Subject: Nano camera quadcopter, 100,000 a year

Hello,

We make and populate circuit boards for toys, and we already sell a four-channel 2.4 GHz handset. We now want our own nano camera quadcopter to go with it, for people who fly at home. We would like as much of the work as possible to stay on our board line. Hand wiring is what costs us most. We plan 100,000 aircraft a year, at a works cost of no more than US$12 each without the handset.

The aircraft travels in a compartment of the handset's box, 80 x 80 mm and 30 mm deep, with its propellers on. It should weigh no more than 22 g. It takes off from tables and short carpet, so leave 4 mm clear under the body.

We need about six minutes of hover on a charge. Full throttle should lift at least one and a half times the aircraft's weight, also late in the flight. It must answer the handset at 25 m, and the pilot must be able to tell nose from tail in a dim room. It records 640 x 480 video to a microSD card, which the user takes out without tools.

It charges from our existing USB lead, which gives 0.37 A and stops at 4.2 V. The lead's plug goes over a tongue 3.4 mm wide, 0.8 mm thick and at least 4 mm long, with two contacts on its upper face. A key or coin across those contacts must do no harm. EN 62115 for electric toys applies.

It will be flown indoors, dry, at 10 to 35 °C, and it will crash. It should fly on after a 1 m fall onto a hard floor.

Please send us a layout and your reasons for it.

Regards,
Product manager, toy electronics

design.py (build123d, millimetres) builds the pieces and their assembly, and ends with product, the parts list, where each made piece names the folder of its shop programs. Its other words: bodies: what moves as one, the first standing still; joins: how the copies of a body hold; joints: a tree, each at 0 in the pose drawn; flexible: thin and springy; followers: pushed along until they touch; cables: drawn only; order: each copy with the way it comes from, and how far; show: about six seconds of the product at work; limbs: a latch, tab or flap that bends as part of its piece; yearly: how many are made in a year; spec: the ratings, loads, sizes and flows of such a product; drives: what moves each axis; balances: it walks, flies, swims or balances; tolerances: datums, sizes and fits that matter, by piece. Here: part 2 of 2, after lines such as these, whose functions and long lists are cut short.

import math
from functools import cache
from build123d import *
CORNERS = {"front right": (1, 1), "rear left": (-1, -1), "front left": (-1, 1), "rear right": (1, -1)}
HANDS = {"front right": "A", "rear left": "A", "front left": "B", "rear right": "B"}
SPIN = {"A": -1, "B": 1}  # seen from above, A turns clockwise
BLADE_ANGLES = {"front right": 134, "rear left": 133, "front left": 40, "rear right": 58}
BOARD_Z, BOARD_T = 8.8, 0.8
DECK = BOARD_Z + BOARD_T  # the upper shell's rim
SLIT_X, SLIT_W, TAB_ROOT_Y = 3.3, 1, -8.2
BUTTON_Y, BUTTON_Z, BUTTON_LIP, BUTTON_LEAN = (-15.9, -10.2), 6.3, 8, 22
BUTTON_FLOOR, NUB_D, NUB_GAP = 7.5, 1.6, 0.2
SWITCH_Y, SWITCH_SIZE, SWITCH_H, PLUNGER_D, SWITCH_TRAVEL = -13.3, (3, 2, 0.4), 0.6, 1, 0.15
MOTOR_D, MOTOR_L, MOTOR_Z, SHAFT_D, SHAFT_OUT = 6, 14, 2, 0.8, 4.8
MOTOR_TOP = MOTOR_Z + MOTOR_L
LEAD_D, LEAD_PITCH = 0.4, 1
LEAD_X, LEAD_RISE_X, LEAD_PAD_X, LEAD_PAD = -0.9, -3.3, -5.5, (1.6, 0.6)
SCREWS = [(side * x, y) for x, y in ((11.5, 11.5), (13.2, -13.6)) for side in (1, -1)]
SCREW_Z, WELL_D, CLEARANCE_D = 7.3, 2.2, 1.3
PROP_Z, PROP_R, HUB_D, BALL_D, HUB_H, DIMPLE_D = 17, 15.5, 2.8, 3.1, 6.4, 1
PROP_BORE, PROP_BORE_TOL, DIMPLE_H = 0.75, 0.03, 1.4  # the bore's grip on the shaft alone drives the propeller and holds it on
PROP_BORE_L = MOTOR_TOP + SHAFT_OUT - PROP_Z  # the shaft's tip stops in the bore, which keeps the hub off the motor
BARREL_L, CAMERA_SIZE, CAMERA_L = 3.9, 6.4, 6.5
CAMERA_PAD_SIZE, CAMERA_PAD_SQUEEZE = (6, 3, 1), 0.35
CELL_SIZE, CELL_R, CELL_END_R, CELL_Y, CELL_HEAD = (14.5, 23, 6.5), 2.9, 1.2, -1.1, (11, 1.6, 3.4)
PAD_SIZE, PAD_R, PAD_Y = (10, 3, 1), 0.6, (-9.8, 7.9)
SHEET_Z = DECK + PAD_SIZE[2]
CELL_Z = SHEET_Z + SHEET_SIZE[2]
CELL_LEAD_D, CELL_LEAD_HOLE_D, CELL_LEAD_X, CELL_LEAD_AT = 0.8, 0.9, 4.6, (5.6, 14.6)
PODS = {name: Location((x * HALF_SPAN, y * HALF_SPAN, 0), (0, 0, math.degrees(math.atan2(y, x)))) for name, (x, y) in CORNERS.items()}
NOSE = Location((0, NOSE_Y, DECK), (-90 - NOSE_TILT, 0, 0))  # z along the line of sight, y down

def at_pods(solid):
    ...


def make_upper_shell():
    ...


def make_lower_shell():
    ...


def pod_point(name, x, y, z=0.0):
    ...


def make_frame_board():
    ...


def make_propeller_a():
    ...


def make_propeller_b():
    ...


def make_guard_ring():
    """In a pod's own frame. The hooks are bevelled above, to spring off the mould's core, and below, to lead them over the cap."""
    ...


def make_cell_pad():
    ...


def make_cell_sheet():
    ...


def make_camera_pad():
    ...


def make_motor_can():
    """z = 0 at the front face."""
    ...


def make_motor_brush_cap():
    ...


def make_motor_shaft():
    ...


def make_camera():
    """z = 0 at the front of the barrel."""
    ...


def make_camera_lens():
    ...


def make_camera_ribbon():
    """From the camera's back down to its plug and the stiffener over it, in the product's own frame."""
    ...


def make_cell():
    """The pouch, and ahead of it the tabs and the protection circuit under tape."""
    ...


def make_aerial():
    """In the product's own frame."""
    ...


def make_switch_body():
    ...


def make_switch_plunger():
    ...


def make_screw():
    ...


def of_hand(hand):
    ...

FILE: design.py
if __name__ == "__main__":
    can, brush_cap, shaft, screw, pad = make_motor_can(), make_motor_brush_cap(), make_motor_shaft(), make_screw(), make_cell_pad()
    propeller_a, propeller_b = make_propeller_a(), make_propeller_b()
    motor_at = {name: place * Pos(0, 0, MOTOR_TOP) for name, place in PODS.items()}
    rotor_at = {name: Location(pod_point(name, 0, 0, PROP_Z), (0, 0, angle)) for name, angle in BLADE_ANGLES.items()}
    switch_at = Location((0, SWITCH_Y, BOARD_Z), (180, 0, 0))
    assembly = Compound(children=[
        Location((0, 0, 0)) * make_lower_shell(),  # Lower shell-1
        Location((0, 0, 0)) * make_upper_shell(),  # Upper shell-1
        Location((0, 0, BOARD_Z)) * make_frame_board(),  # Frame board-1
        *[rotor_at[name] * propeller_a for name in of_hand("A")],  # Propeller A
        *[rotor_at[name] * propeller_b for name in of_hand("B")],  # Propeller B
        *at_pods(make_guard_ring()),  # Guard ring
        *[motor_at[name] * can for name in of_hand("A")],  # Motor A can
        *[motor_at[name] * brush_cap for name in of_hand("A")],  # Motor A brush cap
        *[motor_at[name] * shaft for name in of_hand("A")],  # Motor A shaft
        *[motor_at[name] * can for name in of_hand("B")],  # Motor B can
        *[motor_at[name] * brush_cap for name in of_hand("B")],  # Motor B brush cap
        *[motor_at[name] * shaft for name in of_hand("B")],  # Motor B shaft
        NOSE * make_camera(),  # Camera-1
        NOSE * make_camera_lens(),  # Camera lens-1
        Location((0, 0, 0)) * make_camera_ribbon(),  # Camera ribbon-1
        NOSE * Location((0, -CAMERA_SIZE / 2, -BARREL_L - CAMERA_PAD_SIZE[1] / 2), (90, 0, 0)) * make_camera_pad(),  # Camera pad-1
        Location((0, CELL_Y, CELL_Z)) * make_cell(),  # Battery-1
        *[Location((0, y, DECK)) * pad for y in PAD_Y],  # Battery pad
        Location((0, CELL_Y, SHEET_Z)) * make_cell_sheet(),  # Battery insulator-1
        Location((0, 0, 0)) * make_aerial(),  # Aerial-1
        switch_at * make_switch_body(),  # Power switch-1
        switch_at * make_switch_plunger(),  # Power switch plunger-1
        *[Location((x, y, SCREW_Z), (180, 0, 0)) * screw for x, y in SCREWS],  # Screw
    ])

MOTOR = "coreless motor 0614, 6 x 14, shaft 0.8, brushed, 3.7 V 0.8 A, 55000 rpm, type "
CAMERA = "camera module GC0308, 0.3 MP, 640 x 480, 8-bit parallel, 3.3 V, with ribbon and 20-way plug"
CELL = "lithium polymer pouch cell, 3.7 V, 0.18 Ah, 25 C, with protection circuit, rated for charging at 2.1 C"
SWITCH = "tactile switch 3 x 2 x 0.6, surface mount, 1.6 N"
BUTTON_SWING = math.floor(10 * math.degrees((NUB_GAP + SWITCH_TRAVEL) / (TAB_ROOT_Y - SWITCH_Y + PLUNGER_D / 2))) / 10
LEAD_COLOURS = {"A": ("red", "blue"), "B": ("white", "black")}
ROTORS = {name: (HANDS[name], of_hand(HANDS[name]).index(name) + 1) for name in CORNERS}


def motor_lead(name, side, colour):
    """Down from the brush cap, round in the foot's inner notch, up the groove and over the board's edge onto its pad."""
    y, bend = side * LEAD_PITCH / 2, (LEAD_X - LEAD_RISE_X) / 2
    inward, lying = [-c / math.sqrt(2) for c in CORNERS[name]] + [0], DECK + LEAD_D / 2 + 0.05
    way = [(LEAD_X, MOTOR_Z, [0, 0, -1]), (LEAD_X - bend, MOTOR_Z - bend, inward), (LEAD_RISE_X, MOTOR_Z, [0, 0, 1]), (LEAD_RISE_X, lying - bend, [0, 0, 1]),
           (LEAD_RISE_X - bend, lying, inward), (LEAD_PAD_X, lying, inward)]
    return {"d": LEAD_D, "finish": f"{colour} plastic", "through": [["frame", pod_point(name, x, y, z), heading] for x, z, heading in way]}


def cell_lead(side, colour):
    x, y = CELL_LEAD_AT
    start = CELL_Y + CELL_SIZE[1] / 2 + CELL_HEAD[1]
    return {"d": CELL_LEAD_D, "finish": f"{colour} silicone", "through": [
        ["frame", [side * CELL_LEAD_X, start, DECK + y - start + 0.4], [side * (x - CELL_LEAD_X), y - start, 0]],
        ["frame", [side * x, y, DECK + 0.4], [0, 0, -1]], ["frame", [side * x, y, BOARD_Z], [0, 0, -1]]]}


def motor_parts(name):
    hand, number = ROTORS[name]
    return [f"Motor {hand} {part}-{number}" for part in ("can", "brush cap", "shaft")]


def rotors(turns):
    return {f"{name} rotor": SPIN[HANDS[name]] * 360 * turns(*CORNERS[name]) for name in CORNERS}


product = {
    "name": "Nano camera quadcopter",
    "yearly": 100000,
    "balances": True,
    "pieces": {
        "Lower shell": {"folder": "lower_shell", "material": "ABS", "finish": "white plastic"},
        "Upper shell": {"folder": "upper_shell", "material": "ABS", "finish": "white plastic"},
        "Frame board": {"folder": "frame_board", "material": "FR4", "finish": "#a5343a plastic"},  # red solder mask
        "Propeller A": {"folder": "propeller_a", "material": "PA6", "finish": "#dc1428 plastic"},
        "Propeller B": {"folder": "propeller_b", "material": "PA6", "finish": "#dc1428 plastic"},
        "Guard ring": {"folder": "guard_ring", "material": "PP", "finish": "white plastic"},
        "Battery pad": {"folder": "battery_pad", "material": "foam", "finish": "black foam"},
        "Battery insulator": {"folder": "battery_insulator", "material": "PET", "finish": "black plastic"},
        "Camera pad": {"folder": "camera_pad", "material": "foam", "finish": "black foam"},
        **{f"Motor {hand} {part}": {"bought": MOTOR + hand, "material": material, "finish": finish, "grams": grams} for hand in SPIN
           for part, material, finish, grams in (("can", "steel", "nickel", 1.55), ("brush cap", "PA6", "light grey plastic", 0.07), ("shaft", "stainless steel", "steel", 0.08))},
        "Camera": {"bought": CAMERA, "material": "PC", "finish": "black plastic", "grams": 0.5},
        "Camera lens": {"bought": CAMERA, "material": "glass", "finish": "#30343c plastic", "grams": 0.002},
        "Camera ribbon": {"bought": CAMERA, "material": "polyimide", "finish": "#c8781e plastic", "grams": 0.01, "flexible": True},
        "Battery": {"bought": CELL, "material": "foil pouch, lithium polymer", "finish": "silver foil", "grams": 4.5},
        "Aerial": {"bought": "stranded hook-up wire 32 AWG, insulated, 29 long", "material": "copper wire in PVC", "finish": "grey plastic", "grams": 0.015, "flexible": True},
        "Power switch": {"bought": SWITCH, "material": "PA6", "finish": "black plastic", "grams": 0.01},
        "Power switch plunger": {"bought": SWITCH, "material": "acetal (POM)", "finish": "grey plastic", "grams": 0.001},
        "Screw": {"bought": "TAPPING 1x5"},
    },
    "bodies": {
        "frame": ["Lower shell-1"],
        **{f"{name} rotor": [f"Propeller {hand}-{number}", f"Motor {hand} shaft-{number}"] for name, (hand, number) in ROTORS.items()},
        "plunger": ["Power switch plunger-1"],
    },
    "joins": [
        ["Upper shell-1", "Lower shell-1", "snap"],
        *[[f"Guard ring-{k + 1}", "Upper shell-1", "snap"] for k in range(len(PODS))],
        # The board's tabs click past the loops and are then captive, with the lugs' height of play; the shells and the screws clamp the board
        ["Frame board-1", "Lower shell-1", "snap"],
        ["Power switch-1", "Frame board-1", "solder"],
        ["Aerial-1", "Frame board-1", "solder"],
        *[[f"Battery pad-{k}", other, "glue"] for k in (1, 2) for other in ("Frame board-1", "Battery insulator-1")],  # the foam is self-adhesive on both faces
        ["Battery insulator-1", "Battery-1", "glue"],  # self-adhesive on top
        ["Camera pad-1", "Camera-1", "glue"],  # self-adhesive below
        *[[motor_parts(name)[0], "Lower shell-1", "press"] for name in CORNERS],
        *[[f"Propeller {hand}-{number}", f"Motor {hand} shaft-{number}", "press"] for hand, number in ROTORS.values()],
    ],
    "joints": [
        *[{"name": f"{name} rotor", "type": "hinge", "on": "frame", "moves": f"{name} rotor", "at": pod_point(name, 0, 0, MOTOR_TOP), "axis": [0, 0, 1]} for name in CORNERS],
        {"name": "switch", "type": "slide", "on": "frame", "moves": "plunger", "at": [0, SWITCH_Y, BOARD_Z - SWITCH_H], "axis": [0, 0, 1], "range": [0, SWITCH_TRAVEL]},
    ],
    "limbs": [{"name": "power button", "of": "Lower shell-1", "box": [[-SLIT_X, BUTTON_Y[0] - 1, 5], [SLIT_X, TAB_ROOT_Y - 0.3, BOARD_Z - 0.3]],
               "at": [0, TAB_ROOT_Y, 6.2], "axis": [-1, 0, 0], "range": [0, BUTTON_SWING]}],
    "followers": [{"joint": "switch", "between": ["Power switch plunger-1", "power button"], "toward": -1}],
    "drives": [{"joint": f"{name} rotor", "by": motor_parts(name)[::2], "rated": 0.0003, "peak": 0.0008, "speed": 55000 * 6} for name in CORNERS],
    # VBAT: the cell, 3.7 V, 4.5 A at most, by two leads to BT1. In hover it gives 4 x 0.402 + 0.23 + 0.02 = 1.86 A, or 6.9 W, and at full throttle 3.5 A.
    # +3V3: step-up converter U4 and regulator U6, 0.45 A at most, 0.2 A when filming (0.23 A from the cell) and 0.37 A in the card's bursts,
    # for controller U1, inertial sensor U2, radio U3, video processor U5, card socket J3 and camera socket J4.
    # Motors M1 to M4: from VBAT, switched by Q1 to Q4, each by its own two leads. No brakes and no encoders.
    # In hover each lifts 4.9 g at 37600 rpm, with 0.14 mN m and 0.40 A; at full throttle 10.5 g at 55000 rpm, with 0.3 mN m and 0.8 A.
    # Camera: by its ribbon to J4. Lamps D1 to D4: from VBAT, 5 mA each, switched in pairs by Q5 and Q6.
    # Power button: SW1 starts the regulator and the controller holds it; a long press drops it, and pull-downs then hold all four drives off.
    "cables": [
        *[motor_lead(name, side, colour) for name in CORNERS for side, colour in zip((1, -1), LEAD_COLOURS[HANDS[name]])],
        cell_lead(1, "red"), cell_lead(-1, "black"),
    ],
    "order": [
        {"group": "board", "steps": [
            {"put": ["Frame board-1"]},
            {"put": ["Power switch-1", "Power switch plunger-1"], "from": [0, 0, -1], "travel": 5},
            {"put": ["Battery pad-1", "Battery pad-2"], "from": [0, 0, 1], "travel": 6},
            {"put": ["Battery insulator-1"], "from": [0, 0, 1], "travel": 8},
        ]},
        {"put": ["Lower shell-1"]},
        *[{"put": motor_parts(name), "from": [0, 0, 1], "travel": 12} for name in CORNERS],  # pressed down to the floor, with the leads standing in the groove
        {"put": ["@board"], "from": [0, 0, 1], "travel": 15},  # over the cans; the leads are then laid on their pads and soldered from above
        {"put": ["Camera-1", "Camera lens-1", "Camera ribbon-1"], "from": [0, 0, 1], "travel": 12},  # the plug is pressed home in the same move
        {"put": ["Camera pad-1"], "from": [0, 0, 1], "travel": 6},
        {"put": ["Aerial-1"], "from": [0, 0, 1], "travel": 8},
        {"put": ["Battery-1"], "from": [0, 0, 1], "travel": 10},  # last of the soldering, so that no other joint is made on a live board
        {"put": ["Upper shell-1"], "from": [0, 0, 1], "travel": 15},
        {"put": [f"Screw-{k + 1}" for k in range(len(SCREWS))], "from": [0, 0, -1], "travel": 14},
        {"put": [f"Guard ring-{k + 1}" for k in range(len(PODS))], "from": [0, 0, 1], "travel": 8},
        {"put": [f"Propeller {hand}-{number}" for hand, number in ROTORS.values()], "from": [0, 0, 1], "travel": 8},  # the nylon is conditioned in damp air first; an anvil in the foot backs the motor's floor
    ],
    "show": [
        {"move": {"power button": BUTTON_SWING}, "seconds": 0.4},
        {"move": {"power button": 0}, "light": True, "seconds": 0.3},
        {"move": rotors(lambda x, y: 2), "seconds": 1.3},
        {"move": rotors(lambda x, y: 7 - y), "seconds": 1.3, "steady": True},
        {"move": rotors(lambda x, y: 12 - y - x), "seconds": 1.3, "steady": True},
        {"move": rotors(lambda x, y: 17 - y - x + x * y), "seconds": 1.3, "steady": True},
    ],
    "tolerances": {f"Propeller {hand}": {"features": [{"at": [PROP_BORE / 2, 0, PROP_BORE_L / 2], "size": [-PROP_BORE_TOL, PROP_BORE_TOL]}]} for hand in SPIN},
    "spec": {"grams": 19.6, "volts": 3.7, "watts": 6.9, "run_hours": 0.096, "use": "toy"},
}
